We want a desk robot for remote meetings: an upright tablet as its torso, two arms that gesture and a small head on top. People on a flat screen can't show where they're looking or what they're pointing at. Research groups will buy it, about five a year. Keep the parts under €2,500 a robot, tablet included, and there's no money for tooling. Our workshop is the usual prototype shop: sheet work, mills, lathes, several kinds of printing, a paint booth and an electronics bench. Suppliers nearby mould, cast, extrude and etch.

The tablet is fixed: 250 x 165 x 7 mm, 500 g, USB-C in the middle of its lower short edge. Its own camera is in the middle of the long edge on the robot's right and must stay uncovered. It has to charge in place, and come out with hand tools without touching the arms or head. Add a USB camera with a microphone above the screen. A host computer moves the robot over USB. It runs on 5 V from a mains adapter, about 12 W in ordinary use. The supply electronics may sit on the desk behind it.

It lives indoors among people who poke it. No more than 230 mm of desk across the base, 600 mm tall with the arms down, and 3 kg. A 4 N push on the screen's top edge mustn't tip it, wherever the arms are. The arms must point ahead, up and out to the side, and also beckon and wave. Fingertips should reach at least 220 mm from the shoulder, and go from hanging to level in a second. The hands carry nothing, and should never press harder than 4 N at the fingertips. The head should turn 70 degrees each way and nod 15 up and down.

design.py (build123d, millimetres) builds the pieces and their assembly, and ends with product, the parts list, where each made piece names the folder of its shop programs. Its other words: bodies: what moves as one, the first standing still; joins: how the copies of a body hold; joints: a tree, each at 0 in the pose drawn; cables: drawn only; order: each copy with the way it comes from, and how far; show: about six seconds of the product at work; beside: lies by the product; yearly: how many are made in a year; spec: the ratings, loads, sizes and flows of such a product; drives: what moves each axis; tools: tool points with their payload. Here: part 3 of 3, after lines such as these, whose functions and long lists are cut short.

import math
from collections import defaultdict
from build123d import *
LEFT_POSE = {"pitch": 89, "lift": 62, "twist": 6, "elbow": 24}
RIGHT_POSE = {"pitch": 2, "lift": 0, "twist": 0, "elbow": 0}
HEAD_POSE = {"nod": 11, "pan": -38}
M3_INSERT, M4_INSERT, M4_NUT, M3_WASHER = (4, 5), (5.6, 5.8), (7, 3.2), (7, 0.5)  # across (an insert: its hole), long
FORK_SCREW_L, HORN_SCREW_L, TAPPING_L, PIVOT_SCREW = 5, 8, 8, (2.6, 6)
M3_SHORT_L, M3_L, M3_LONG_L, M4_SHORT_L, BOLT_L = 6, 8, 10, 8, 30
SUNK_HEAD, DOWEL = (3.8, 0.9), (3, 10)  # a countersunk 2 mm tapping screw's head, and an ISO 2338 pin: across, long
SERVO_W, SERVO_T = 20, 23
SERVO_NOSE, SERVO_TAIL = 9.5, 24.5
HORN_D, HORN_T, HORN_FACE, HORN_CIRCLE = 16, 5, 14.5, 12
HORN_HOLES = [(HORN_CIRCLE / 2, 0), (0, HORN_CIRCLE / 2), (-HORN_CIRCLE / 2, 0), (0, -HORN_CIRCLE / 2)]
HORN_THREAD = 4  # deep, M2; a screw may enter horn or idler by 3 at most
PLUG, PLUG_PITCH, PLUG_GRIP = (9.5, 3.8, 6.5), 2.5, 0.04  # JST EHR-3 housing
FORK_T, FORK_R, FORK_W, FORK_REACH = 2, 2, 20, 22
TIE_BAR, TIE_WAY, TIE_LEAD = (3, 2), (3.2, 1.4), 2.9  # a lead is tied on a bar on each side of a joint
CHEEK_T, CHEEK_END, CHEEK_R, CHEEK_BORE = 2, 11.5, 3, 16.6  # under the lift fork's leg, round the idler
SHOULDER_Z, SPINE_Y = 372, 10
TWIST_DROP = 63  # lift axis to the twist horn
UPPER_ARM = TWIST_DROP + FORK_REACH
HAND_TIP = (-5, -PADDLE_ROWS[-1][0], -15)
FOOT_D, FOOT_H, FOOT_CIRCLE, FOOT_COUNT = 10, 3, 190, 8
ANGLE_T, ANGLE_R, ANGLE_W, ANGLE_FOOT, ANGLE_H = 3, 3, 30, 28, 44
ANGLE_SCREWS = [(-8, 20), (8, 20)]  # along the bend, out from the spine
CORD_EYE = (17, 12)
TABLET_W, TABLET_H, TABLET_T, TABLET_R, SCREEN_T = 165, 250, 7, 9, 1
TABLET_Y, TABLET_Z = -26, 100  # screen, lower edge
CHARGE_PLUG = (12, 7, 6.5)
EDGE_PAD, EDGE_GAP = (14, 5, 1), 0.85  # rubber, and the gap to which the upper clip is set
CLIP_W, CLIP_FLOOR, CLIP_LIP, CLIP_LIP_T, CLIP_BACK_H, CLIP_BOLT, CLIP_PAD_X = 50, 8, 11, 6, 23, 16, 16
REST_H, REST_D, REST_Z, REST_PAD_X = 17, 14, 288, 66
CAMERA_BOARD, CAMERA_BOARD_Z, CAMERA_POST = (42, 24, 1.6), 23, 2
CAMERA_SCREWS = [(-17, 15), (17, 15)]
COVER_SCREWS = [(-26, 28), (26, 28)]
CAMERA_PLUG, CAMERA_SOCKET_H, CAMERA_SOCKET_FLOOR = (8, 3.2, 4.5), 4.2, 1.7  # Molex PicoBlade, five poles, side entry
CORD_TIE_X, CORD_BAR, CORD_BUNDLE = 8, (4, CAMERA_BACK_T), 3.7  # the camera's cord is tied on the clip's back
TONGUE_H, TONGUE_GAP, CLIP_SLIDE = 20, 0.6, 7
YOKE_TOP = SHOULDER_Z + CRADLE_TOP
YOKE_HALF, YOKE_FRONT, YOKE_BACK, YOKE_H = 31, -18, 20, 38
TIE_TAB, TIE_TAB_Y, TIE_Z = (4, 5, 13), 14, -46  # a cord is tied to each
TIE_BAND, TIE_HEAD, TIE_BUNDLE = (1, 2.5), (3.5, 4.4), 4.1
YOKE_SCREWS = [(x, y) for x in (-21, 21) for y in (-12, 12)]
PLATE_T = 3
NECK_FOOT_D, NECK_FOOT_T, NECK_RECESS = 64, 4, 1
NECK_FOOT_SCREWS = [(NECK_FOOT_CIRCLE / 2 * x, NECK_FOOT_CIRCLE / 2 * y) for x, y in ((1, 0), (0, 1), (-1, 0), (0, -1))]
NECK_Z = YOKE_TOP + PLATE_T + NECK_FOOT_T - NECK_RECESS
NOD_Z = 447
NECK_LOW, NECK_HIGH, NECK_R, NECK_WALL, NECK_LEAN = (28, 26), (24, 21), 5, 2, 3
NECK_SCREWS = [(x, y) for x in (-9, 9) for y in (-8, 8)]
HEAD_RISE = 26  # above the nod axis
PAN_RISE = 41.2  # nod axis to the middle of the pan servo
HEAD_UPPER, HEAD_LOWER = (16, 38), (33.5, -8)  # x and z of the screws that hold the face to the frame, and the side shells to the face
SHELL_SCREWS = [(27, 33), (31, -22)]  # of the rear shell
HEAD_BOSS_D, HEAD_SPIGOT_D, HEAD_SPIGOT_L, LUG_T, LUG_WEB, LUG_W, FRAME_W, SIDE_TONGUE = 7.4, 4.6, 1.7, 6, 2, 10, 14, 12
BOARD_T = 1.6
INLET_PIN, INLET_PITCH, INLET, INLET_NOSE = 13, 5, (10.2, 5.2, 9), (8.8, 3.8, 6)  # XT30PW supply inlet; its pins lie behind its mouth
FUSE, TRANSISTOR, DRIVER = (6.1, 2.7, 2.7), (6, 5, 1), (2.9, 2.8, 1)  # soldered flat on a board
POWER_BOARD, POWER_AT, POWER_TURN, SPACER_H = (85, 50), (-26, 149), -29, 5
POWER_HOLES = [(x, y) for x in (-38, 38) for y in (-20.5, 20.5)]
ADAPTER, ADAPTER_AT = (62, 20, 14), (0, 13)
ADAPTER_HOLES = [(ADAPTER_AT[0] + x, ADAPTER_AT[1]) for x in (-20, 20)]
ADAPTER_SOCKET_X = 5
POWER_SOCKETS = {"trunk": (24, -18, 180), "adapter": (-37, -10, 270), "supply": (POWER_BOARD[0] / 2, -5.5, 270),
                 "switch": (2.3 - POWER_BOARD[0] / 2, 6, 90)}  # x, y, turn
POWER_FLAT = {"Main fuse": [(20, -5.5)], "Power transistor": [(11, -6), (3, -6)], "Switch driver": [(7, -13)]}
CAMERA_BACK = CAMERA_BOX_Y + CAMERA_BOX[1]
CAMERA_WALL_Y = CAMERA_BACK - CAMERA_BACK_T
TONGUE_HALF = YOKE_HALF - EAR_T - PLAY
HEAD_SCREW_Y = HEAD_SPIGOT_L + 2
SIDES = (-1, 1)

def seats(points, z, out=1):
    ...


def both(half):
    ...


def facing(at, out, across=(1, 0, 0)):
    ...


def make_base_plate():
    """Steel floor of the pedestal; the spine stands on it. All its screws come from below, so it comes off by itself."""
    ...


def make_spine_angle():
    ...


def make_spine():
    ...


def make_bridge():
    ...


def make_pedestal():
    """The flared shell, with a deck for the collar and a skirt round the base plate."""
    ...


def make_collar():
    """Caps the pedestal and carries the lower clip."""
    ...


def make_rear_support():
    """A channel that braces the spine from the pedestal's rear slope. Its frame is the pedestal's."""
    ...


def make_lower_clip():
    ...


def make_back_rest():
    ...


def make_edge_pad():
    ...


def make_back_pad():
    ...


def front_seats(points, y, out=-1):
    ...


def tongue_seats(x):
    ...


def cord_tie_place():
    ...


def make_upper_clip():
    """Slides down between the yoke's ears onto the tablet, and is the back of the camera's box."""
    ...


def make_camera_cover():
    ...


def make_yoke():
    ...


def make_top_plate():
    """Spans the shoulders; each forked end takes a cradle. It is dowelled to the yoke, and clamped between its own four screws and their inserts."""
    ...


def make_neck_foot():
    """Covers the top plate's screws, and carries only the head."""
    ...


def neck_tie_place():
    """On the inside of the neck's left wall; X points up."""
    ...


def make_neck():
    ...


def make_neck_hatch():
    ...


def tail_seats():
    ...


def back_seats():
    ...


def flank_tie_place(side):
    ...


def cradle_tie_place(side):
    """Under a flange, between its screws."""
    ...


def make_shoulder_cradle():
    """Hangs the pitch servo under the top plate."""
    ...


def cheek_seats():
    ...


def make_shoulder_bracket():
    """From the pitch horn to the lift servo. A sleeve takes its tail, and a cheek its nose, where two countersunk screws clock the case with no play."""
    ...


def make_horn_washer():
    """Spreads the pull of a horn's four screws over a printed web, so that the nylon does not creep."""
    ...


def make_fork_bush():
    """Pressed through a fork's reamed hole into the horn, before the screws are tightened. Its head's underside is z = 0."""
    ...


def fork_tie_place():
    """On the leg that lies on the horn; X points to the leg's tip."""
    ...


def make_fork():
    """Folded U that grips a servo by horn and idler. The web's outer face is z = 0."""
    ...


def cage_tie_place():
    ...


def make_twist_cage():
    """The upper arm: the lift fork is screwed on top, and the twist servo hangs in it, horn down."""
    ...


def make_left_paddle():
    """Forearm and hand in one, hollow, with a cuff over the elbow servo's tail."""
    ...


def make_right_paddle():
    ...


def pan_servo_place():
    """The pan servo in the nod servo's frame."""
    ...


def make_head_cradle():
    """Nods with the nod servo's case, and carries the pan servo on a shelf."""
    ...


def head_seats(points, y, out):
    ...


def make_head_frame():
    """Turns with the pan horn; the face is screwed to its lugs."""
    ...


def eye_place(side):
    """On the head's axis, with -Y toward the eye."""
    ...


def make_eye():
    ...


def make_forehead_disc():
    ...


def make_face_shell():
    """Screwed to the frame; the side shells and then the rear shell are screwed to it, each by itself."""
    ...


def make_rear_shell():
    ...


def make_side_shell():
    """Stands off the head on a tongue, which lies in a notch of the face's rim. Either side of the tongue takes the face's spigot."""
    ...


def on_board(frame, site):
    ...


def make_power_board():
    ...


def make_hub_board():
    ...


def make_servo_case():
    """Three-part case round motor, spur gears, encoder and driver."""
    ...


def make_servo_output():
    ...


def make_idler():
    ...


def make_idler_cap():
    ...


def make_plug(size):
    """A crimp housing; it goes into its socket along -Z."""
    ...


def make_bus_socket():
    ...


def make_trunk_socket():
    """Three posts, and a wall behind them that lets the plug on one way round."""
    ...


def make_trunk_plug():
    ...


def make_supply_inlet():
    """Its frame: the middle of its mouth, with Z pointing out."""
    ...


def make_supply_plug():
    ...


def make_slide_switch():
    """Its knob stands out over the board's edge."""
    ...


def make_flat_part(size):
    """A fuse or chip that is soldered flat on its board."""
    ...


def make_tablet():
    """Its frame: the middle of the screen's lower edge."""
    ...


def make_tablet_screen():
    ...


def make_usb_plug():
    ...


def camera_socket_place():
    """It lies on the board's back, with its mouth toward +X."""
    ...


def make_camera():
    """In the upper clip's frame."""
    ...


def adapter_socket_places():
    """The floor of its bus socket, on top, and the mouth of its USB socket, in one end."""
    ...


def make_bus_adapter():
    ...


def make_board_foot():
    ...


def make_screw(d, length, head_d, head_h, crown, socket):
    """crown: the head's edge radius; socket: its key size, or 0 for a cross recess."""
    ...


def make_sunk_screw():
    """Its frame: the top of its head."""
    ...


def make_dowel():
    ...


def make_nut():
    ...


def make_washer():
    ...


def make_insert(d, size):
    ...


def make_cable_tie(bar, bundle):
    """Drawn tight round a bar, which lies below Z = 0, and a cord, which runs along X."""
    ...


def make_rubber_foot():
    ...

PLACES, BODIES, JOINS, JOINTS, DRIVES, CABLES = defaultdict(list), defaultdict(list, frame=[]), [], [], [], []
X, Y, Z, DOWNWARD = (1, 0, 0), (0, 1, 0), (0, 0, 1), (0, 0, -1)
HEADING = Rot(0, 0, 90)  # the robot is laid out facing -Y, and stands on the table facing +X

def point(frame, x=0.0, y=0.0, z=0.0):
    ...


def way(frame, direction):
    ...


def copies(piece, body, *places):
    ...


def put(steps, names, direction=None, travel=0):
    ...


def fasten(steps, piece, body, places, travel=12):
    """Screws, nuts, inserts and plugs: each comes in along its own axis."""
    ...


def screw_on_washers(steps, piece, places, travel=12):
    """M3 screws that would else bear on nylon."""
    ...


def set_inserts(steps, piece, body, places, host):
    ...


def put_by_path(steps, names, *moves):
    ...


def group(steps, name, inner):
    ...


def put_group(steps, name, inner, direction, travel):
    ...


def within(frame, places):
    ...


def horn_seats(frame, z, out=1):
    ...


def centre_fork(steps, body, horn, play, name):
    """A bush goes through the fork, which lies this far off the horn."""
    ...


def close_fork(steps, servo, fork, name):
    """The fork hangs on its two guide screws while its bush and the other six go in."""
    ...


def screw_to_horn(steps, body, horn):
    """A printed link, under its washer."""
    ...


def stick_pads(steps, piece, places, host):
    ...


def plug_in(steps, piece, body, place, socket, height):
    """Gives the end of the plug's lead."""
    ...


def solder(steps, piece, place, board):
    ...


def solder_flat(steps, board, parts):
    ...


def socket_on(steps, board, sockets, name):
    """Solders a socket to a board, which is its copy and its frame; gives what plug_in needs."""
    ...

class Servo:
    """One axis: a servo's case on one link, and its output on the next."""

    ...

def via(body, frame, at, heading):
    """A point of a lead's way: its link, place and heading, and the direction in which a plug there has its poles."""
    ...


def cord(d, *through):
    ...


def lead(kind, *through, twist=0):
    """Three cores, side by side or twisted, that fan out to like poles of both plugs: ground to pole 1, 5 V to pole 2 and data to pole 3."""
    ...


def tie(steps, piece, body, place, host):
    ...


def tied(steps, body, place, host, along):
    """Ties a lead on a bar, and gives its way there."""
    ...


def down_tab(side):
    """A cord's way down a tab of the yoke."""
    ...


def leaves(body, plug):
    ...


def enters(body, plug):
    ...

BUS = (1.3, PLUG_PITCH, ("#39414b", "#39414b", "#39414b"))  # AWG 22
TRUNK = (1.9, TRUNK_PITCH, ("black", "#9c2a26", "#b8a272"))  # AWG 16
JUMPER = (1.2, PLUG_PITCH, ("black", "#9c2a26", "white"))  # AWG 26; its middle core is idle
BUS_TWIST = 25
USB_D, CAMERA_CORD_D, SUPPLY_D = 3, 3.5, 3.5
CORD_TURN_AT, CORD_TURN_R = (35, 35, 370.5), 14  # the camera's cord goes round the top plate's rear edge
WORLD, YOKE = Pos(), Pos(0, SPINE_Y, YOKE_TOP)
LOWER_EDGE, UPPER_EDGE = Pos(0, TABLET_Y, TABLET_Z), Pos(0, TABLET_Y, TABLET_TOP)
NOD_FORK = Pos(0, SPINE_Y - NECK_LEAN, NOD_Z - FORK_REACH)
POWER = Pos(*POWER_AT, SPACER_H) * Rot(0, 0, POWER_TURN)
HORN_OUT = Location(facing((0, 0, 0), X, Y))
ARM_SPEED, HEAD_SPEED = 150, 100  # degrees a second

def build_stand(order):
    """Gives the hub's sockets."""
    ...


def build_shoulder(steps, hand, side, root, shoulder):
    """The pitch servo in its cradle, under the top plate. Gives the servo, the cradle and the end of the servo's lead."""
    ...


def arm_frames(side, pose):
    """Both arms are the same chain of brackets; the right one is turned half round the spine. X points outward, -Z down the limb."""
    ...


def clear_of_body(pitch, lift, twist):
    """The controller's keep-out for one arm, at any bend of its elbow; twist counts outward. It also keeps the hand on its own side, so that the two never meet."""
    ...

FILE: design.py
def build_arm(order, hand, side, pose, pitch, cradle, pitch_in):
    assert clear_of_body(pose["pitch"], pose["lift"], pose["twist"])
    root, shoulder, upper, elbow, forearm = arm_frames(side, pose)
    on_shoulder, on_upper, on_elbow, on_forearm = (f"{hand} {link}" for link in ("shoulder", "upper arm", "elbow", "forearm"))
    across, horn_down = Location(facing((0, 0, 0), (0, side, 0), (0, 0, side))), Pos(0, 0, HORN_FACE - TWIST_DROP) * Rot(180, 0, 0)
    lift = Servo(f"{hand} lift", shoulder * across, upper * across, on_shoulder, on_upper)
    twist = Servo(f"{hand} twist", upper * horn_down, elbow * horn_down, on_upper, on_elbow)
    bend = Servo(f"{hand} elbow", forearm * HORN_OUT, elbow * Pos(0, 0, -UPPER_ARM) * HORN_OUT, on_forearm, on_elbow)
    pitch.axis("frame", on_shoulder, way(root, (-side, 0, 0)), pose["pitch"], ARM_SPEED)
    lift.axis(on_shoulder, on_upper, way(shoulder, (0, -1, 0)), pose["lift"], ARM_SPEED)
    twist.axis(on_upper, on_elbow, way(upper, (0, 0, side)), pose["twist"], ARM_SPEED)
    bend.axis(on_elbow, on_forearm, way(elbow, (-side, 0, 0)), pose["elbow"], ARM_SPEED)

    lift_fork, elbow_fork = upper * Pos(0, 0, -FORK_REACH) * Rot(0, 0, 90 * side), elbow * Pos(0, 0, -TWIST_DROP) * Rot(180, 0, 0)
    bracket = put(order, copies("Shoulder bracket", on_shoulder, lift.frame), way(root, X), 10)
    screw_to_horn(order, on_shoulder, pitch.horn)
    put(order, lift.parts, way(root, X), CHEEK_END + SERVO_TAIL + 2)
    fasten(order, "Sunk screw", on_shoulder, within(lift.frame, cheek_seats()))
    fasten(order, "Tapping screw", on_shoulder, within(lift.frame, tail_seats()))
    lift.add_idler(order, lift_fork)
    lift_in, lift_out = lift.plug(order, side), lift.plug(order, -side)

    hand_steps, drive, limb = [], [], []
    paddle = put(hand_steps, copies(f"{hand.capitalize()} paddle", on_forearm, bend.frame))
    put(hand_steps, bend.parts, way(forearm, Z), 16)
    fasten(hand_steps, "Tapping screw", on_forearm, within(bend.frame, tail_seats()))
    bend.add_idler(hand_steps, elbow_fork)
    bend_in = bend.plug(hand_steps, side)
    put(drive, twist.parts)
    twist_in, twist_out = twist.plug(drive, -1), twist.plug(drive, 1)
    cage = put(limb, copies("Twist cage", on_upper, twist.frame))
    put_group(limb, f"{hand} twist servo", drive, way(twist.frame, Z), SERVO_T + 2)
    fasten(limb, "Tapping screw", on_upper, within(twist.frame, back_seats()), 22)
    upper_fork = put(limb, copies("Fork", on_upper, lift_fork), way(lift_fork, Z), 10)
    fasten(limb, "Tapping screw", on_upper, horn_seats(lift_fork, FORK_T))
    lower_fork = put(limb, copies("Fork", on_elbow, elbow_fork), way(elbow_fork, Z), 10)
    centre_fork(limb, on_elbow, twist.horn, 0, lower_fork)
    fasten(limb, "Fork screw", on_elbow, horn_seats(elbow_fork, FORK_T))
    put_group(limb, f"{hand} forearm", hand_steps, way(elbow_fork, Z), 25)
    close_fork(limb, bend, elbow_fork, lower_fork)
    put_group(order, f"{hand} arm", limb, way(upper, (0, 0, -1)), 25)
    close_fork(order, lift, lift_fork, upper_fork)

    # A lead that crosses a joint is tied to the link on each side of it, so that only the loop between two ties bends, and never a crimp
    # Leads are cut with 5 mm in each plug and their slack in the loops (cut, longest way over the ranges): hub to pitch 75, 56; hub to lift 215, 189;
    # lift to twist 135, 117 on the left and 150, 133 on the right; twist to elbow 215, 193; hub to nod 190, 173; nod to pan 75, 59
    def rear(body, frame, at, heading):
        """A point of a lead's way, with Y toward the robot's rear on either arm."""
        return via(body, frame, (at[0], side * at[1], at[2]), (heading[0], side * heading[1], heading[2]))

    lead(BUS, leaves("frame", plug_in(order, *HUB_PLUGS[f"{hand} pitch"])), rear("frame", root, (32, 41, -18), X), rear("frame", root, (52, 28, -15), (0.6, -1, 0.2)), enters("frame", pitch_in), twist=BUS_TWIST)
    lead(BUS, leaves("frame", plug_in(order, *HUB_PLUGS[f"{hand} arm"])), rear("frame", root, (25, 45, -9), X), rear("frame", root, (47, 30, -5), (0.5, -1, 0.2)),
         tied(order, "frame", pitch.frame * cradle_tie_place(side), cradle, side), rear("frame", root, (72, 27, -9), (1, 0.8, -0.4)), rear(on_shoulder, shoulder, (-19, 32, 12), (1, -0.4, 0.2)),
         tied(order, on_shoulder, lift.frame * flank_tie_place(side), bracket, -1), lift.over_flank(side, -1), enters(on_shoulder, lift_in), twist=BUS_TWIST)
    lead(BUS, leaves(on_shoulder, lift_out), lift.over_flank(-side, 1), tied(order, on_shoulder, lift.frame * flank_tie_place(-side), bracket, 1),
         rear(on_shoulder, shoulder, (-14, 22, -7), (0, 0.4, 1)), rear(on_shoulder, shoulder, (-7, 24, 3), X), rear(on_upper, upper, (0, 22, -3), (0, -0.3, -1)),
         tied(order, on_upper, lift_fork * fork_tie_place(), upper_fork, -1), rear(on_upper, upper, (-13, 19, -21), (-1, -0.3, -0.6)), via(on_upper, upper, (-19, 10 + 4 * side, -36), (0, 0.4 - 0.5 * side, -1)),
         enters(on_upper, twist_in), twist=BUS_TWIST)
    lead(BUS, leaves(on_upper, twist_out), via(on_upper, upper, (18, 13, -35), Z), via(on_upper, upper, (16, 6.5, -23), (0, -1, 0)), tied(order, on_upper, twist.frame * cage_tie_place(), cage, -1),
         via(on_upper, upper, (28, 8, -52), (0.3, 0.2, -1)), via(on_elbow, elbow, (24, 1, -65), (-1, -0.3, -0.5)), tied(order, on_elbow, elbow_fork * fork_tie_place(), lower_fork, 1),
         rear(on_elbow, elbow, (23, 1, -83), (0.4, 0.3, -1)), rear(on_forearm, forearm, (21, 13, -10), (-0.6, 0.6, -0.5)),
         tied(order, on_forearm, bend.frame * flank_tie_place(side), paddle, -1), bend.over_flank(side, -1), enters(on_forearm, bend_in), twist=BUS_TWIST)
    return point(bend.frame, side * HAND_TIP[0], *HAND_TIP[1:])


def build_neck(order):
    """Neck, its foot and the nod fork. Gives the fork, and the way of the head's lead through the neck's tie."""
    foot, neck = Pos(0, SPINE_Y, YOKE_TOP + PLATE_T), Pos(0, SPINE_Y, NECK_Z)
    steps = []
    name = put(steps, copies("Neck", "frame", neck))
    in_neck = tied(steps, "frame", neck * neck_tie_place(), name, 1)
    JOINS.append([put(steps, copies("Neck hatch", "frame", neck), (0, -1, 0), 10), name, "glue"])
    put(steps, copies("Neck foot", "frame", foot), (0, 0, -1), 10)
    fasten(steps, "Tapping screw", "frame", within(foot, seats(NECK_SCREWS, 0, -1)))
    fork = put(steps, copies("Fork", "frame", NOD_FORK), Z, 10)
    fasten(steps, "Tapping screw", "frame", horn_seats(NOD_FORK, FORK_T))
    put_group(order, "neck", steps, Z, 10)
    screw_on_washers(order, "M3 screw", within(foot, seats(NECK_FOOT_SCREWS, NECK_FOOT_T)), 6)
    return fork, in_neck


def build_head(order, fork, in_neck):
    level = Pos(0, SPINE_Y - NECK_LEAN, NOD_Z)
    nodded = level * Rot(HEAD_POSE["nod"], 0, 0)
    turned = nodded * Rot(0, 0, HEAD_POSE["pan"])
    tail_up, head = Location(facing((0, 0, 0), X, (0, -1, 0))), turned * Pos(0, 0, HEAD_RISE)
    nod = Servo("head nod", nodded * tail_up, level * tail_up, "head cradle", "frame")
    pan = Servo("head pan", nod.frame * pan_servo_place(), turned * Pos(0, 0, PAN_RISE), "head cradle", "head")
    nod.axis("frame", "head cradle", list(X), HEAD_POSE["nod"], HEAD_SPEED)
    pan.axis("head cradle", "head", way(nodded, Z), HEAD_POSE["pan"], HEAD_SPEED)

    drive, face = [], []
    cradle = put(drive, copies("Head cradle", "head cradle", nod.frame))
    put(drive, pan.parts, way(pan.frame, Z), 10)
    fasten(drive, "Tapping screw", "head cradle", within(pan.frame, back_seats()))
    put(drive, nod.parts, way(nod.frame, Y), 16)
    fasten(drive, "Tapping screw", "head cradle", within(nod.frame, tail_seats()))
    nod.add_idler(drive, NOD_FORK)
    put_group(order, "head drive", drive, Z, 25)
    close_fork(order, nod, NOD_FORK, fork)
    # The lead is drawn taut from the neck's tie to the fork's; 2 mm of its slack lie in the loop at the nod, and the rest behind the hub
    lead(BUS, leaves("frame", plug_in(order, *HUB_PLUGS["head"])), via("frame", YOKE, (0, 39.5, -10), Z), via("frame", YOKE, (0, 32, -4), (0, -1, 0)),
         via("frame", YOKE, (0, 10, -4), (0, -1, 0)), via("frame", YOKE, (1, 0, 6), (0.2, 0, 1)), in_neck, via("frame", level, (9.4, 1.3, -40), (0, -0.1, 1)),
         via("frame", level, (15, 0.5, -29.5), (0.9, -0.1, 1)), tied(order, "frame", NOD_FORK * fork_tie_place(), fork, 1), via("frame", level, (21.5, 2.5, -3), (0.1, 0.5, 1)),
         via("head cradle", nodded, (17.5, 13, 10), (-0.7, 0.5, 0.4)), tied(order, "head cradle", nod.frame * flank_tie_place(-1), cradle, -1), nod.over_flank(-1, -1),
         enters("head cradle", nod.plug(order, -1)), twist=BUS_TWIST)
    lead(BUS, leaves("head cradle", nod.plug(order, 1)), via("head cradle", nodded, (-13, -19, 21), (-0.5, 0.2, 1)),
         via("head cradle", nodded, (-21, 4, 34), (0, 1, 0.2)), enters("head cradle", pan.plug(order, 1)))

    put(order, copies("Head frame", "head", head), way(head, Z), 10)
    screw_to_horn(order, "head", pan.horn)
    put(face, copies("Face shell", "head", head))
    for place, piece in [(head * eye_place(side), "Eye") for side in SIDES] + [(head, "Forehead disc")]:
        JOINS.append([put(face, copies(piece, "head", place), way(place, Y), 8), "Face shell-1", "glue"])
    put(face, copies("Side shell", "head", head, head * Rot(0, 0, 180)), way(head, Y), 30)
    fasten(face, "Tapping screw", "head", within(head, head_seats([HEAD_LOWER], LUG_WEB / 2, 1)))
    put_group(order, "face", face, way(head, (0, -1, 0)), 60)
    fasten(order, "Tapping screw", "head", within(head, head_seats([HEAD_UPPER], LUG_WEB / 2, 1)))
    put(order, copies("Rear shell", "head", head), way(head, Y), 50)
    fasten(order, "Tapping screw", "head", within(head, head_seats(SHELL_SCREWS, HEAD_SCREW_Y, 1)), 40)

def build_torso(order):
    tablet, clip, module = [], [], []
    put(tablet, copies("Tablet", "frame", LOWER_EDGE) + copies("Tablet screen", "frame", LOWER_EDGE))
    JOINS.append([put(tablet, copies("Charging plug", "frame", LOWER_EDGE * Pos(0, TABLET_T / 2)), (0, 0, -1), 10), "Tablet-1", "press"])
    put_by_path(order, group(order, "tablet", tablet), (0, 0, CLIP_LIP + CHARGE_PLUG[2] + 1), (0, -40, 0))

    name = put(clip, copies("Upper clip", "frame", UPPER_EDGE))
    set_inserts(clip, "M3 insert", "frame", within(UPPER_EDGE, tongue_seats(TONGUE_HALF)), name)
    stick_pads(clip, "Edge pad", [UPPER_EDGE * Pos(side * CLIP_PAD_X, (TABLET_T + SCREEN_T) / 2, EDGE_GAP) * Rot(180, 0, 0) for side in SIDES], name)
    camera = put(module, copies("Camera", "frame", UPPER_EDGE))
    camera_out = plug_in(module, "Camera plug", "frame", UPPER_EDGE * camera_socket_place() * Pos(0, 0, CAMERA_SOCKET_FLOOR), camera, CAMERA_PLUG[2])
    # the cord is passed through the window and tied, and the camera is plugged before it is screwed to its posts
    tie(clip, "Cord tie", "frame", on_clip := UPPER_EDGE * cord_tie_place(), name)
    put_group(clip, "camera", module, (0, -1, 0), 10)
    fasten(clip, "Tapping screw", "frame", within(UPPER_EDGE, front_seats(CAMERA_SCREWS, CAMERA_WALL_Y - CAMERA_POST - CAMERA_BOARD[2])))
    put(clip, copies("Camera cover", "frame", UPPER_EDGE), (0, -1, 0), 15)
    fasten(clip, "Tapping screw", "frame", within(UPPER_EDGE, front_seats(COVER_SCREWS, CAMERA_BACK, 1)))
    put_by_path(order, group(order, "upper clip", clip), (0, 0, CLIP_SLIDE), (0, -40, 0))
    screw_on_washers(order, "M3 screw", within(UPPER_EDGE, tongue_seats(YOKE_HALF)), 4)

    cord(USB_D, via("frame", LOWER_EDGE, (0, TABLET_T, -3.5), Y), via("frame", LOWER_EDGE, (10, 16, -4), X), via("frame", WORLD, (70, -3, 89), (1, 0.1, -0.5)),
         via("frame", WORLD, (116, 10, 63), (1, 0.3, -0.3)), via("frame", WORLD, (176, 35, 53), (1, 0.35, -0.15)), via("frame", WORLD, (239, 55, 28), (1, 0.3, -0.55)), via("frame", WORLD, (286, 68, 1.6), (1, 0.3, 0)))
    # The camera's cord runs straight from its crimps to the clip's tie, and bends at 12 mm radius or more; its arch to the yoke's tie lets the clip lift off
    cord(CAMERA_CORD_D, leaves("frame", camera_out), via("frame", camera_out, (0, 0, 3), Z), *[via("frame", on_clip, (x, 0, CORD_BUNDLE / 2), X) for x in both(TIE_BAND[1])],
         via("frame", WORLD, (25, -20.5, 384), (1, 1, 0.3)), via("frame", WORLD, (33, 8, 387), (0.2, 1, -0.1)),
         *[via("frame", Pos(*CORD_TURN_AT) * Rot(-turn, 0, 0), (0, 0, CORD_TURN_R), Y) for turn in (0, 45, 90, 135)],
         *down_tab(1), via("frame", WORLD, (*CORD_EYE, REST_Z + 4), DOWNWARD), via("frame", WORLD, (*CORD_EYE, REST_Z - 12), DOWNWARD), via("frame", WORLD, (*CORD_EYE, TABLET_Z + CLIP_BOLT - 3), DOWNWARD),
         via("frame", WORLD, (26, 34, 88), (0.45, 1, -0.9)), via("frame", WORLD, (52, 88, 26), (0.5, 1, -0.9)), via("frame", WORLD, (70, 120, CAMERA_CORD_D / 2), (0.65, 1, 0)), via("frame", WORLD, (84, 142, CAMERA_CORD_D / 2), (0.65, 1, 0)))


def build_power_board(order):
    steps, adapter_at = [], POWER * Pos(*ADAPTER_AT, BOARD_T)
    board = put(steps, copies("Power board", "frame", POWER)), POWER
    trunk, jumper = socket_on(steps, board, POWER_SOCKETS, "trunk"), socket_on(steps, board, POWER_SOCKETS, "adapter")
    mouth = on_board(POWER, POWER_SOCKETS["supply"]) * Location(facing((0, 0, INLET[1] / 2), Y))
    inlet = solder(steps, "Supply inlet", mouth, board)
    solder(steps, "Slide switch", on_board(POWER, POWER_SOCKETS["switch"]), board)
    solder_flat(steps, board, POWER_FLAT)
    adapter = put(steps, copies("Bus adapter", "frame", adapter_at), Z, 10)
    fasten(steps, "M3 screw", "frame", within(POWER, seats(ADAPTER_HOLES, 0, -1)))
    put(steps, copies("Board foot", "frame", *within(POWER, seats(POWER_HOLES, 0))), (0, 0, -1), 10)
    fasten(steps, "M3 short screw", "frame", within(POWER, seats(POWER_HOLES, BOARD_T)))
    put_group(order, "power board", steps, Y, 60)

    bus, usb = within(adapter_at, adapter_socket_places())
    lead(TRUNK, leaves("frame", plug_in(order, *HUB_PLUGS["trunk"])), via("frame", WORLD, (-14, 63, 345), (-1, 0, 0)), via("frame", WORLD, (-33, 37, 344), (0, -1, -0.1)),
         *down_tab(-1), via("frame", WORLD, (-40, 38, 314), (-0.45, 0.75, -1)),
         via("frame", WORLD, (-55, 62, 248), (-0.05, 0.2, -1)), via("frame", WORLD, (-41, 80, 146), (0.25, 0.18, -1)), via("frame", WORLD, (-23, 96, 85), (0.1, 0.35, -1)), enters("frame", plug_in(order, *trunk)), twist=50)
    lead(JUMPER, leaves("frame", plug_in(order, *jumper)), via("frame", POWER, (-30, -8, 34), (1, 0.2, 0.1)), via("frame", POWER, (-10, 2, 39), (1, 0.5, 0.6)), via("frame", POWER, (0, 9, 48), (1, 0.8, 0)),
         via("frame", POWER, (ADAPTER_SOCKET_X, ADAPTER_AT[1], 34), DOWNWARD), enters("frame", plug_in(order, "Bus plug", "frame", bus, adapter, PLUG[2])))
    # These two go on to the mains adapter and the host computer
    JOINS.append([put(order, copies("Host plug", "frame", usb), way(POWER, X), 10), adapter, "press"])
    cord(SUPPLY_D, leaves("frame", plug_in(order, "Supply plug", "frame", mouth, inlet, INLET[2])), via("frame", POWER, (70, 10, 1), (0.5, 1, -0.3)), via("frame", POWER, (77, 50, SUPPLY_D / 2 - SPACER_H), (0.15, 1, 0)))
    cord(USB_D, via("frame", usb, (0, CHARGE_PLUG[1] / 2, -CHARGE_PLUG[2] / 2), Y), via("frame", POWER, (42, 34, 4), (0.6, 1, -0.4)), via("frame", POWER, (54, 58, USB_D / 2 - SPACER_H), (0.3, 1, 0)))


def tie_cords(order):
    """The trunk and the camera's cord are tied to the yoke, so that a pull from the table does not reach the hub or the camera."""
    for side in SIDES:
        tie(order, "Cable tie", "frame", YOKE * Location(facing((side * YOKE_HALF, TIE_TAB_Y, TIE_Z), (side, 0, 0), (0, 0, side))), "Yoke-1")


ORDER, POSES = [], (("left", 1, LEFT_POSE), ("right", -1, RIGHT_POSE))
HUB_PLUGS = build_stand(ORDER)
shoulders = []
put(shoulders, copies("Top plate", "frame", YOKE))
pitch_drives = [build_shoulder(shoulders, hand, side, *arm_frames(side, pose)[:2]) for hand, side, pose in POSES]
put_group(ORDER, "shoulders", shoulders, Z, 45)
fasten(ORDER, "M3 screw", "frame", within(YOKE, seats(YOKE_SCREWS, PLATE_T)))
nod_fork, head_lead = build_neck(ORDER)
build_torso(ORDER)
HAND_TIPS = [build_arm(ORDER, *arm, *drive) for arm, drive in zip(POSES, pitch_drives)]
build_head(ORDER, nod_fork, head_lead)
build_power_board(ORDER)
tie_cords(ORDER)


def placed(piece, shape):
    return [HEADING * place * shape for place in PLACES[piece]]


if __name__ == "__main__":
    assembly = Compound(children=[
        *placed("Base plate", make_base_plate()),  # Base plate
        *placed("Spine angle", make_spine_angle()),  # Spine angle
        *placed("Spine", make_spine()),  # Spine
        *placed("Bridge", make_bridge()),  # Bridge
        *placed("Pedestal", make_pedestal()),  # Pedestal
        *placed("Collar", make_collar()),  # Collar
        *placed("Rear support", make_rear_support()),  # Rear support
        *placed("Lower clip", make_lower_clip()),  # Lower clip
        *placed("Back rest", make_back_rest()),  # Back rest
        *placed("Edge pad", make_edge_pad()),  # Edge pad
        *placed("Back pad", make_back_pad()),  # Back pad
        *placed("Upper clip", make_upper_clip()),  # Upper clip
        *placed("Camera cover", make_camera_cover()),  # Camera cover
        *placed("Yoke", make_yoke()),  # Yoke
        *placed("Top plate", make_top_plate()),  # Top plate
        *placed("Shoulder cradle", make_shoulder_cradle()),  # Shoulder cradle
        *placed("Shoulder bracket", make_shoulder_bracket()),  # Shoulder bracket
        *placed("Horn washer", make_horn_washer()),  # Horn washer
        *placed("Fork", make_fork()),  # Fork
        *placed("Fork bush", make_fork_bush()),  # Fork bush
        *placed("Twist cage", make_twist_cage()),  # Twist cage
        *placed("Left paddle", make_left_paddle()),  # Left paddle
        *placed("Right paddle", make_right_paddle()),  # Right paddle
        *placed("Neck foot", make_neck_foot()),  # Neck foot
        *placed("Neck", make_neck()),  # Neck
        *placed("Neck hatch", make_neck_hatch()),  # Neck hatch
        *placed("Head cradle", make_head_cradle()),  # Head cradle
        *placed("Head frame", make_head_frame()),  # Head frame
        *placed("Face shell", make_face_shell()),  # Face shell
        *placed("Eye", make_eye()),  # Eye
        *placed("Forehead disc", make_forehead_disc()),  # Forehead disc
        *placed("Rear shell", make_rear_shell()),  # Rear shell
        *placed("Side shell", make_side_shell()),  # Side shell
        *placed("Hub board", make_hub_board()),  # Hub board
        *placed("Power board", make_power_board()),  # Power board
        *placed("Servo case", make_servo_case()),  # Servo case
        *placed("Servo output", make_servo_output()),  # Servo output
        *placed("Idler", make_idler()),  # Idler
        *placed("Idler cap", make_idler_cap()),  # Idler cap
        *placed("Bus plug", make_plug(PLUG)),  # Bus plug
        *placed("Bus socket", make_bus_socket()),  # Bus socket
        *placed("Trunk plug", make_trunk_plug()),  # Trunk plug
        *placed("Trunk socket", make_trunk_socket()),  # Trunk socket
        *placed("Supply plug", make_supply_plug()),  # Supply plug
        *placed("Supply inlet", make_supply_inlet()),  # Supply inlet
        *placed("Slide switch", make_slide_switch()),  # Slide switch
        *placed("Main fuse", make_flat_part(FUSE)),  # Main fuse
        *placed("Branch fuse", make_flat_part(FUSE)),  # Branch fuse
        *placed("Power transistor", make_flat_part(TRANSISTOR)),  # Power transistor
        *placed("Switch driver", make_flat_part(DRIVER)),  # Switch driver
        *placed("Tablet", make_tablet()),  # Tablet
        *placed("Tablet screen", make_tablet_screen()),  # Tablet screen
        *placed("Charging plug", make_usb_plug()),  # Charging plug
        *placed("Host plug", make_usb_plug()),  # Host plug
        *placed("Camera", make_camera()),  # Camera
        *placed("Camera plug", make_plug(CAMERA_PLUG)),  # Camera plug
        *placed("Bus adapter", make_bus_adapter()),  # Bus adapter
        *placed("Board foot", make_board_foot()),  # Board foot
        *placed("Rubber foot", make_rubber_foot()),  # Rubber foot
        *placed("Cable tie", make_cable_tie(TIE_TAB[1::-1], TIE_BUNDLE)),  # Cable tie
        *placed("Cord tie", make_cable_tie(CORD_BAR, CORD_BUNDLE)),  # Cord tie
        *placed("Lead tie", make_cable_tie(TIE_BAR, TIE_LEAD)),  # Lead tie
        *placed("Fork screw", make_screw(2, FORK_SCREW_L, 4, 1.6, 0.8, 0)),  # Fork screw
        *placed("Horn screw", make_screw(2, HORN_SCREW_L, 4, 1.6, 0.8, 0)),  # Horn screw
        *placed("Tapping screw", make_screw(2, TAPPING_L, 3.8, 1.6, 0.6, 0)),  # Tapping screw
        *placed("Sunk screw", make_sunk_screw()),  # Sunk screw
        *placed("Idler screw", make_screw(2, FORK_SCREW_L, 3.8, 1.6, 0.6, 0)),  # Idler screw
        *placed("Pivot screw", make_screw(*PIVOT_SCREW, 4.9, 2.1, 0.8, 0)),  # Pivot screw
        *placed("M3 short screw", make_screw(3, M3_SHORT_L, 5.7, 1.65, 1.3, 2)),  # M3 short screw
        *placed("M3 screw", make_screw(3, M3_L, 5.7, 1.65, 1.3, 2)),  # M3 screw
        *placed("M3 long screw", make_screw(3, M3_LONG_L, 5.7, 1.65, 1.3, 2)),  # M3 long screw
        *placed("Base screw", make_screw(4, M4_SHORT_L, 7.6, 2.2, 1.8, 2.5)),  # Base screw
        *placed("Spine bolt", make_screw(4, BOLT_L, 7, 4, 0.4, 3)),  # Spine bolt
        *placed("Spine nut", make_nut()),  # Spine nut
        *placed("Dowel", make_dowel()),  # Dowel
        *placed("M3 washer", make_washer()),  # M3 washer
        *placed("M3 insert", make_insert(3, M3_INSERT)),  # M3 insert
        *placed("M4 insert", make_insert(4, M4_INSERT)),  # M4 insert
    ])


def made(name, material, finish, **more):
    return {name: {"folder": name.lower().replace(" ", "_"), "material": material, "finish": finish, **more}}


def tapped(points, z, out, d, pitch, depth):
    return [{"male": False, "d": d, "pitch": pitch, "from": [x, y, z], "to": [x, y, z - out * depth]} for x, y in points]


SERVO = "bus servo Dynamixel XC330-M288-T, 5 V 1.8 A, coreless DC motor, metal spur gears 288:1, ball bearings, 12-bit magnetic encoder, with aluminium horn"
IDLER = "idler set for X330 servos, disc and cap"
TABLET = "tablet computer 11 inch, with its own battery, camera, speaker and radio"
CREAM, WHITE, GREY, SLATE = "#efe9da paint", "#f1f0f2 paint", "#8b8988 paint", "#566270 plastic"

product = {
    "name": "Tabletop social robot with a tablet torso",
    "yearly": 5,
    "pieces": {
        **made("Base plate", "mild steel S235", "zinc steel"),
        **made("Spine angle", "mild steel S235", "zinc steel", threads=tapped(ANGLE_SCREWS, ANGLE_T, 1, 3, 0.5, ANGLE_T)),
        **made("Spine", "aluminium 6063-T6", "aluminium"),
        **made("Bridge", "mild steel S235", "zinc steel"),
        **made("Pedestal", "PA12", CREAM),
        **made("Collar", "PA12", CREAM),
        **made("Rear support", "PA12", "white plastic"),
        **made("Lower clip", "PA12", "white plastic"),
        **made("Back rest", "PA12", "white plastic"),
        **made("Edge pad", "rubber EPDM", "black rubber"),
        **made("Back pad", "foam", "black rubber"),  # closed-cell EPDM
        **made("Upper clip", "PA12", "#787872 plastic"),
        **made("Camera cover", "PA12", "#787872 plastic"),
        **made("Yoke", "PA12", "white plastic"),
        **made("Top plate", "aluminium 6061-T6", "black anodised aluminium", threads=tapped(NECK_FOOT_SCREWS, PLATE_T, 1, 3, 0.5, PLATE_T)),
        **made("Shoulder cradle", "PA12", SLATE),
        **made("Shoulder bracket", "PA12", SLATE),
        **made("Horn washer", "aluminium 5052-H32", "aluminium"),
        **made("Fork", "aluminium 5052-H32", "#566270 anodised aluminium"),
        **made("Fork bush", "acetal (POM)", "black plastic"),
        **made("Twist cage", "PA12", SLATE),
        **made("Left paddle", "PA12", "#8396ab plastic"),
        **made("Right paddle", "PA12", "#8396ab plastic"),
        **made("Neck foot", "PA12", CREAM),
        **made("Neck", "PA12", WHITE),
        **made("Neck hatch", "resin", "#e6e2e4 plastic"),
        **made("Head cradle", "PA12", SLATE),
        **made("Head frame", "PA12", SLATE),
        **made("Face shell", "PA12", WHITE),
        **made("Eye", "resin", "black plastic"),
        **made("Forehead disc", "resin", "white plastic"),
        **made("Rear shell", "PA12", GREY),
        **made("Side shell", "PA12", GREY),
        **made("Hub board", "FR4", "green"),
        **made("Power board", "FR4", "dark green"),
        "Servo case": {"bought": SERVO, "finish": "#434b56 plastic", "material": "PBT-GF30", "grams": 20},
        "Servo output": {"bought": SERVO, "finish": "#434b56 anodised aluminium", "material": "aluminium 6061-T6", "grams": 3, "threads": tapped(HORN_HOLES, HORN_FACE, 1, 2, 0.4, HORN_THREAD)},
        "Idler": {"bought": IDLER, "finish": "#434b56 plastic", "material": "acetal (POM)", "grams": 1},
        "Idler cap": {"bought": IDLER, "finish": "#434b56 plastic", "material": "acetal (POM)", "grams": 0.1},
        "Bus plug": {"bought": "JST EHR-3 plug, keyed, 3 A", "finish": "#434b56 plastic", "material": "PA6", "grams": 0.3},
        "Bus socket": {"bought": "JST B3B-EH-A board socket, keyed, 3 A", "finish": "black plastic", "material": "PA6", "grams": 0.3},
        "Trunk plug": {"bought": "JST VHR-3N plug, keyed, 10 A", "finish": "white plastic", "material": "PA6", "grams": 1.2},
        "Trunk socket": {"bought": "JST B3P-VH board socket, keyed, 10 A", "finish": "black plastic", "material": "PA6", "grams": 1},
        "Supply plug": {"bought": "XT30U-F plug, keyed, 15 A", "finish": "black plastic", "material": "PA6", "grams": 1},
        "Supply inlet": {"bought": "XT30PW-M board socket, keyed, 15 A", "finish": "black plastic", "material": "PA6", "grams": 1.2},
        "Slide switch": {"bought": "right-angle slide switch for boards, one pole, two ways", "finish": "black plastic", "material": "PA6", "grams": 0.5},
        "Main fuse": {"bought": "surface-mount fuse 10 A, 6.1 x 2.7", "finish": "white plastic", "material": "glass", "grams": 0.1},
        "Branch fuse": {"bought": "surface-mount fuse 2.5 A, 6.1 x 2.7", "finish": "white plastic", "material": "glass", "grams": 0.1},
        "Power transistor": {"bought": "N-channel power MOSFET, 30 V, 5 x 6 surface-mount package", "finish": "black plastic", "material": "FR4", "grams": 0.1},
        "Switch driver": {"bought": "overvoltage and reverse-supply protection controller LTC4365", "finish": "black plastic", "material": "FR4", "grams": 0.02},
        "Tablet": {"bought": TABLET, "finish": "aluminium", "material": "aluminium 6063-T6", "grams": 400},
        "Tablet screen": {"bought": TABLET, "finish": "#0c0d0d plastic", "material": "glass", "grams": 100},
        "Charging plug": {"bought": "USB Type-C angled plug, 5 V 3 A", "finish": "black plastic", "material": "PVC", "grams": 2},
        "Host plug": {"bought": "USB Type-C angled plug, 5 V 3 A", "finish": "black plastic", "material": "PVC", "grams": 2},
        "Camera plug": {"bought": "Molex PicoBlade plug, 5 poles, keyed, 1 A", "finish": "black plastic", "material": "PA6", "grams": 0.1},
        "Camera": {"bought": "USB camera module with microphone, 5 V 1 W", "finish": "#23272e plastic", "material": "FR4", "grams": 8},
        "Bus adapter": {"bought": "USB to half-duplex TTL bus adapter, 5 V 0.2 W", "finish": "#dcdde0 plastic", "material": "ABS", "grams": 12,
                        "threads": tapped([(x - ADAPTER_AT[0], 0) for x, _ in ADAPTER_HOLES], 0, -1, 3, 0.5, 8)},
        "Board foot": {"bought": "steel hexagon spacer M3 x 5", "finish": "blackened steel", "material": "free-cutting steel 11SMnPb30", "grams": 0.8, "threads": tapped([(0, 0)], 0, 1, 3, 0.5, SPACER_H)},
        "Rubber foot": {"bought": f"FOOT {FOOT_D}x{FOOT_H}"},
        "Cable tie": {"bought": "cable tie 2.5 x 100", "finish": "black plastic", "material": "PA6", "grams": 0.2},
        "Cord tie": {"bought": "cable tie 2.5 x 100", "finish": "black plastic", "material": "PA6", "grams": 0.1},
        "Lead tie": {"bought": "cable tie 2.5 x 100", "finish": "#434b56 plastic", "material": "PA6", "grams": 0.1},
        # Machine screws in metal threads go in with low-strength thread lock
        "Fork screw": {"bought": f"ISO7045 M2x{FORK_SCREW_L}", "finish": "blackened steel"},
        "Horn screw": {"bought": f"ISO7045 M2x{HORN_SCREW_L}", "finish": "blackened steel"},
        "Tapping screw": {"bought": f"TAPPING 2x{TAPPING_L}", "finish": "blackened steel"},
        "Sunk screw": {"bought": f"countersunk cross-recess tapping screw for plastics 2 x {TAPPING_L}", "finish": "blackened steel", "material": "cold-heading steel C10C", "grams": 0.2,
                       "threads": [{"male": True, "d": 2, "pitch": -0.9, "from": [0, 0, -SUNK_HEAD[1]], "to": [0, 0, -TAPPING_L]}]},
        "Idler screw": {"bought": f"TAPPING 2x{FORK_SCREW_L}", "finish": "blackened steel"},
        "Pivot screw": {"bought": f"TAPPING {PIVOT_SCREW[0]}x{PIVOT_SCREW[1]}", "finish": "blackened steel"},
        "M3 short screw": {"bought": f"ISO7380 M3x{M3_SHORT_L}", "finish": "blackened steel"},
        "M3 screw": {"bought": f"ISO7380 M3x{M3_L}", "finish": "blackened steel"},
        "M3 long screw": {"bought": f"ISO7380 M3x{M3_LONG_L}", "finish": "blackened steel"},
        "Base screw": {"bought": f"ISO7380 M4x{M4_SHORT_L}"},
        "Spine bolt": {"bought": f"ISO4762 M4x{BOLT_L}"},
        "Spine nut": {"bought": "ISO4032 M4"},
        "Dowel": {"bought": f"ISO2338 {DOWEL[0]}x{DOWEL[1]}"},
        "M3 washer": {"bought": "ISO7089 M3", "finish": "blackened steel"},
        "M3 insert": {"bought": f"INSERT M3x{M3_INSERT[1]}"},
        "M4 insert": {"bought": f"knurled brass heat-set insert M4 x {M4_INSERT[1]}, 6.3 over the knurl, for a {M4_INSERT[0]} hole", "finish": "brass", "material": "brass C360", "grams": 0.6,
                      "threads": tapped([(0, 0)], 0, 1, 4, 0.7, M4_INSERT[1])},
    },
    "bodies": dict(BODIES),
    # Of the "press" joins, the knurled inserts are melted in and the plugs are held by their detents; of the "glue" joins, pads and feet are self-adhesive
    "joins": JOINS,
    # The ranges are the controller's, and so is the keep-out, clear_of_body: below 75 degrees of lift, inward twist is half the lift at most, and 25 degrees more while the
    # pitch lies between 30 and 60; elsewhere the arm is lifted 2 degrees before it twists or swings back. That leaves the hands 11 mm from tablet, stand and head, and 46 from each other.
    # Zeros: each link is screwed to its horn with the pin in its zero hole (lift at 90, the others at 0), and the encoder's reading is stored as the servo's homing offset.
    # The lift is then good to 1.2 degrees at worst (pin 0.52, bush 0.1, case 0.29, backlash 0.25): 5.2 mm at the fingertip, which passes the tablet's edge with 11.5.
    # With pitch and elbow 2 degrees off and the twist 2.4 as well, the hands keep 4.5 mm from the rest and 33 from each other
    "joints": JOINTS,
    # The peaks are what the servos give at their current limits. Pitch and twist overhang their servos' two ball bearings, with 0.14 N m of weight at most
    "drives": DRIVES,
    "tools": [{"on": f"{hand.capitalize()} paddle-1", "at": tip, "payload_kg": 0} for (hand, _, _), tip in zip(POSES, HAND_TIPS)],
    # Servo rail: 5 V, 8 A from a double-insulated mains adapter -> keyed inlet (XT30, 15 A) -> 10 A fuse -> back-to-back switches, which the slide switch works and which
    # stay open on a reversed supply or above 5.7 V -> trunk (AWG 16, JST VH, 10 A) -> hub board.
    # Hub branches (AWG 22, JST EH, 3 A, each behind a 2.5 A fuse): left pitch; left lift -> twist -> elbow; right likewise; head nod -> pan.
    # Each servo holds its own H-bridge and encoder, draws 0.4 A at its rated torque, and runs in current-based position control, the mode in which its limit holds.
    # At the limits a pitch branch draws 1.0 A, an arm 1.8, the head 0.8 and the robot 6.4. Without them, a stalled arm (5.4 A) opens its fuse.
    # Data: host computer -> USB cord -> bus adapter -> jumper -> power board -> the third core of every bus lead.
    # USB rail, 5 V from the host: bus adapter 40 mA, camera 200 mA. The tablet has its own battery and a 5 V, 3 A charging cord.
    "cables": CABLES,
    # The leads go in with their plugs; the head's lead is threaded through the yoke and the neck before the neck is screwed down
    "order": ORDER,
    "beside": ["Board foot-1"],
    "show": [
        {"move": {"head pan": 85, "head nod": -12, "left elbow": -18, "left lift": -25}, "seconds": 1.2},
        {"move": {"head pan": 38, "head nod": 6, "left pitch": -65, "left lift": -50, "left elbow": 45, "left twist": 30}, "seconds": 1.3},
        {"move": {"head pan": 0, "head nod": -14, "right pitch": 100, "right lift": 35, "right elbow": 75}, "seconds": 1.3},
        {"move": {"right twist": 45}, "seconds": 0.5},
        {"move": {"right twist": -15}, "seconds": 0.6},
        {"move": {joint["name"]: 0 for joint in JOINTS}, "seconds": 1.4},
    ],
    "spec": {"grams": 2250, "volts": 5, "watts": 12},
}
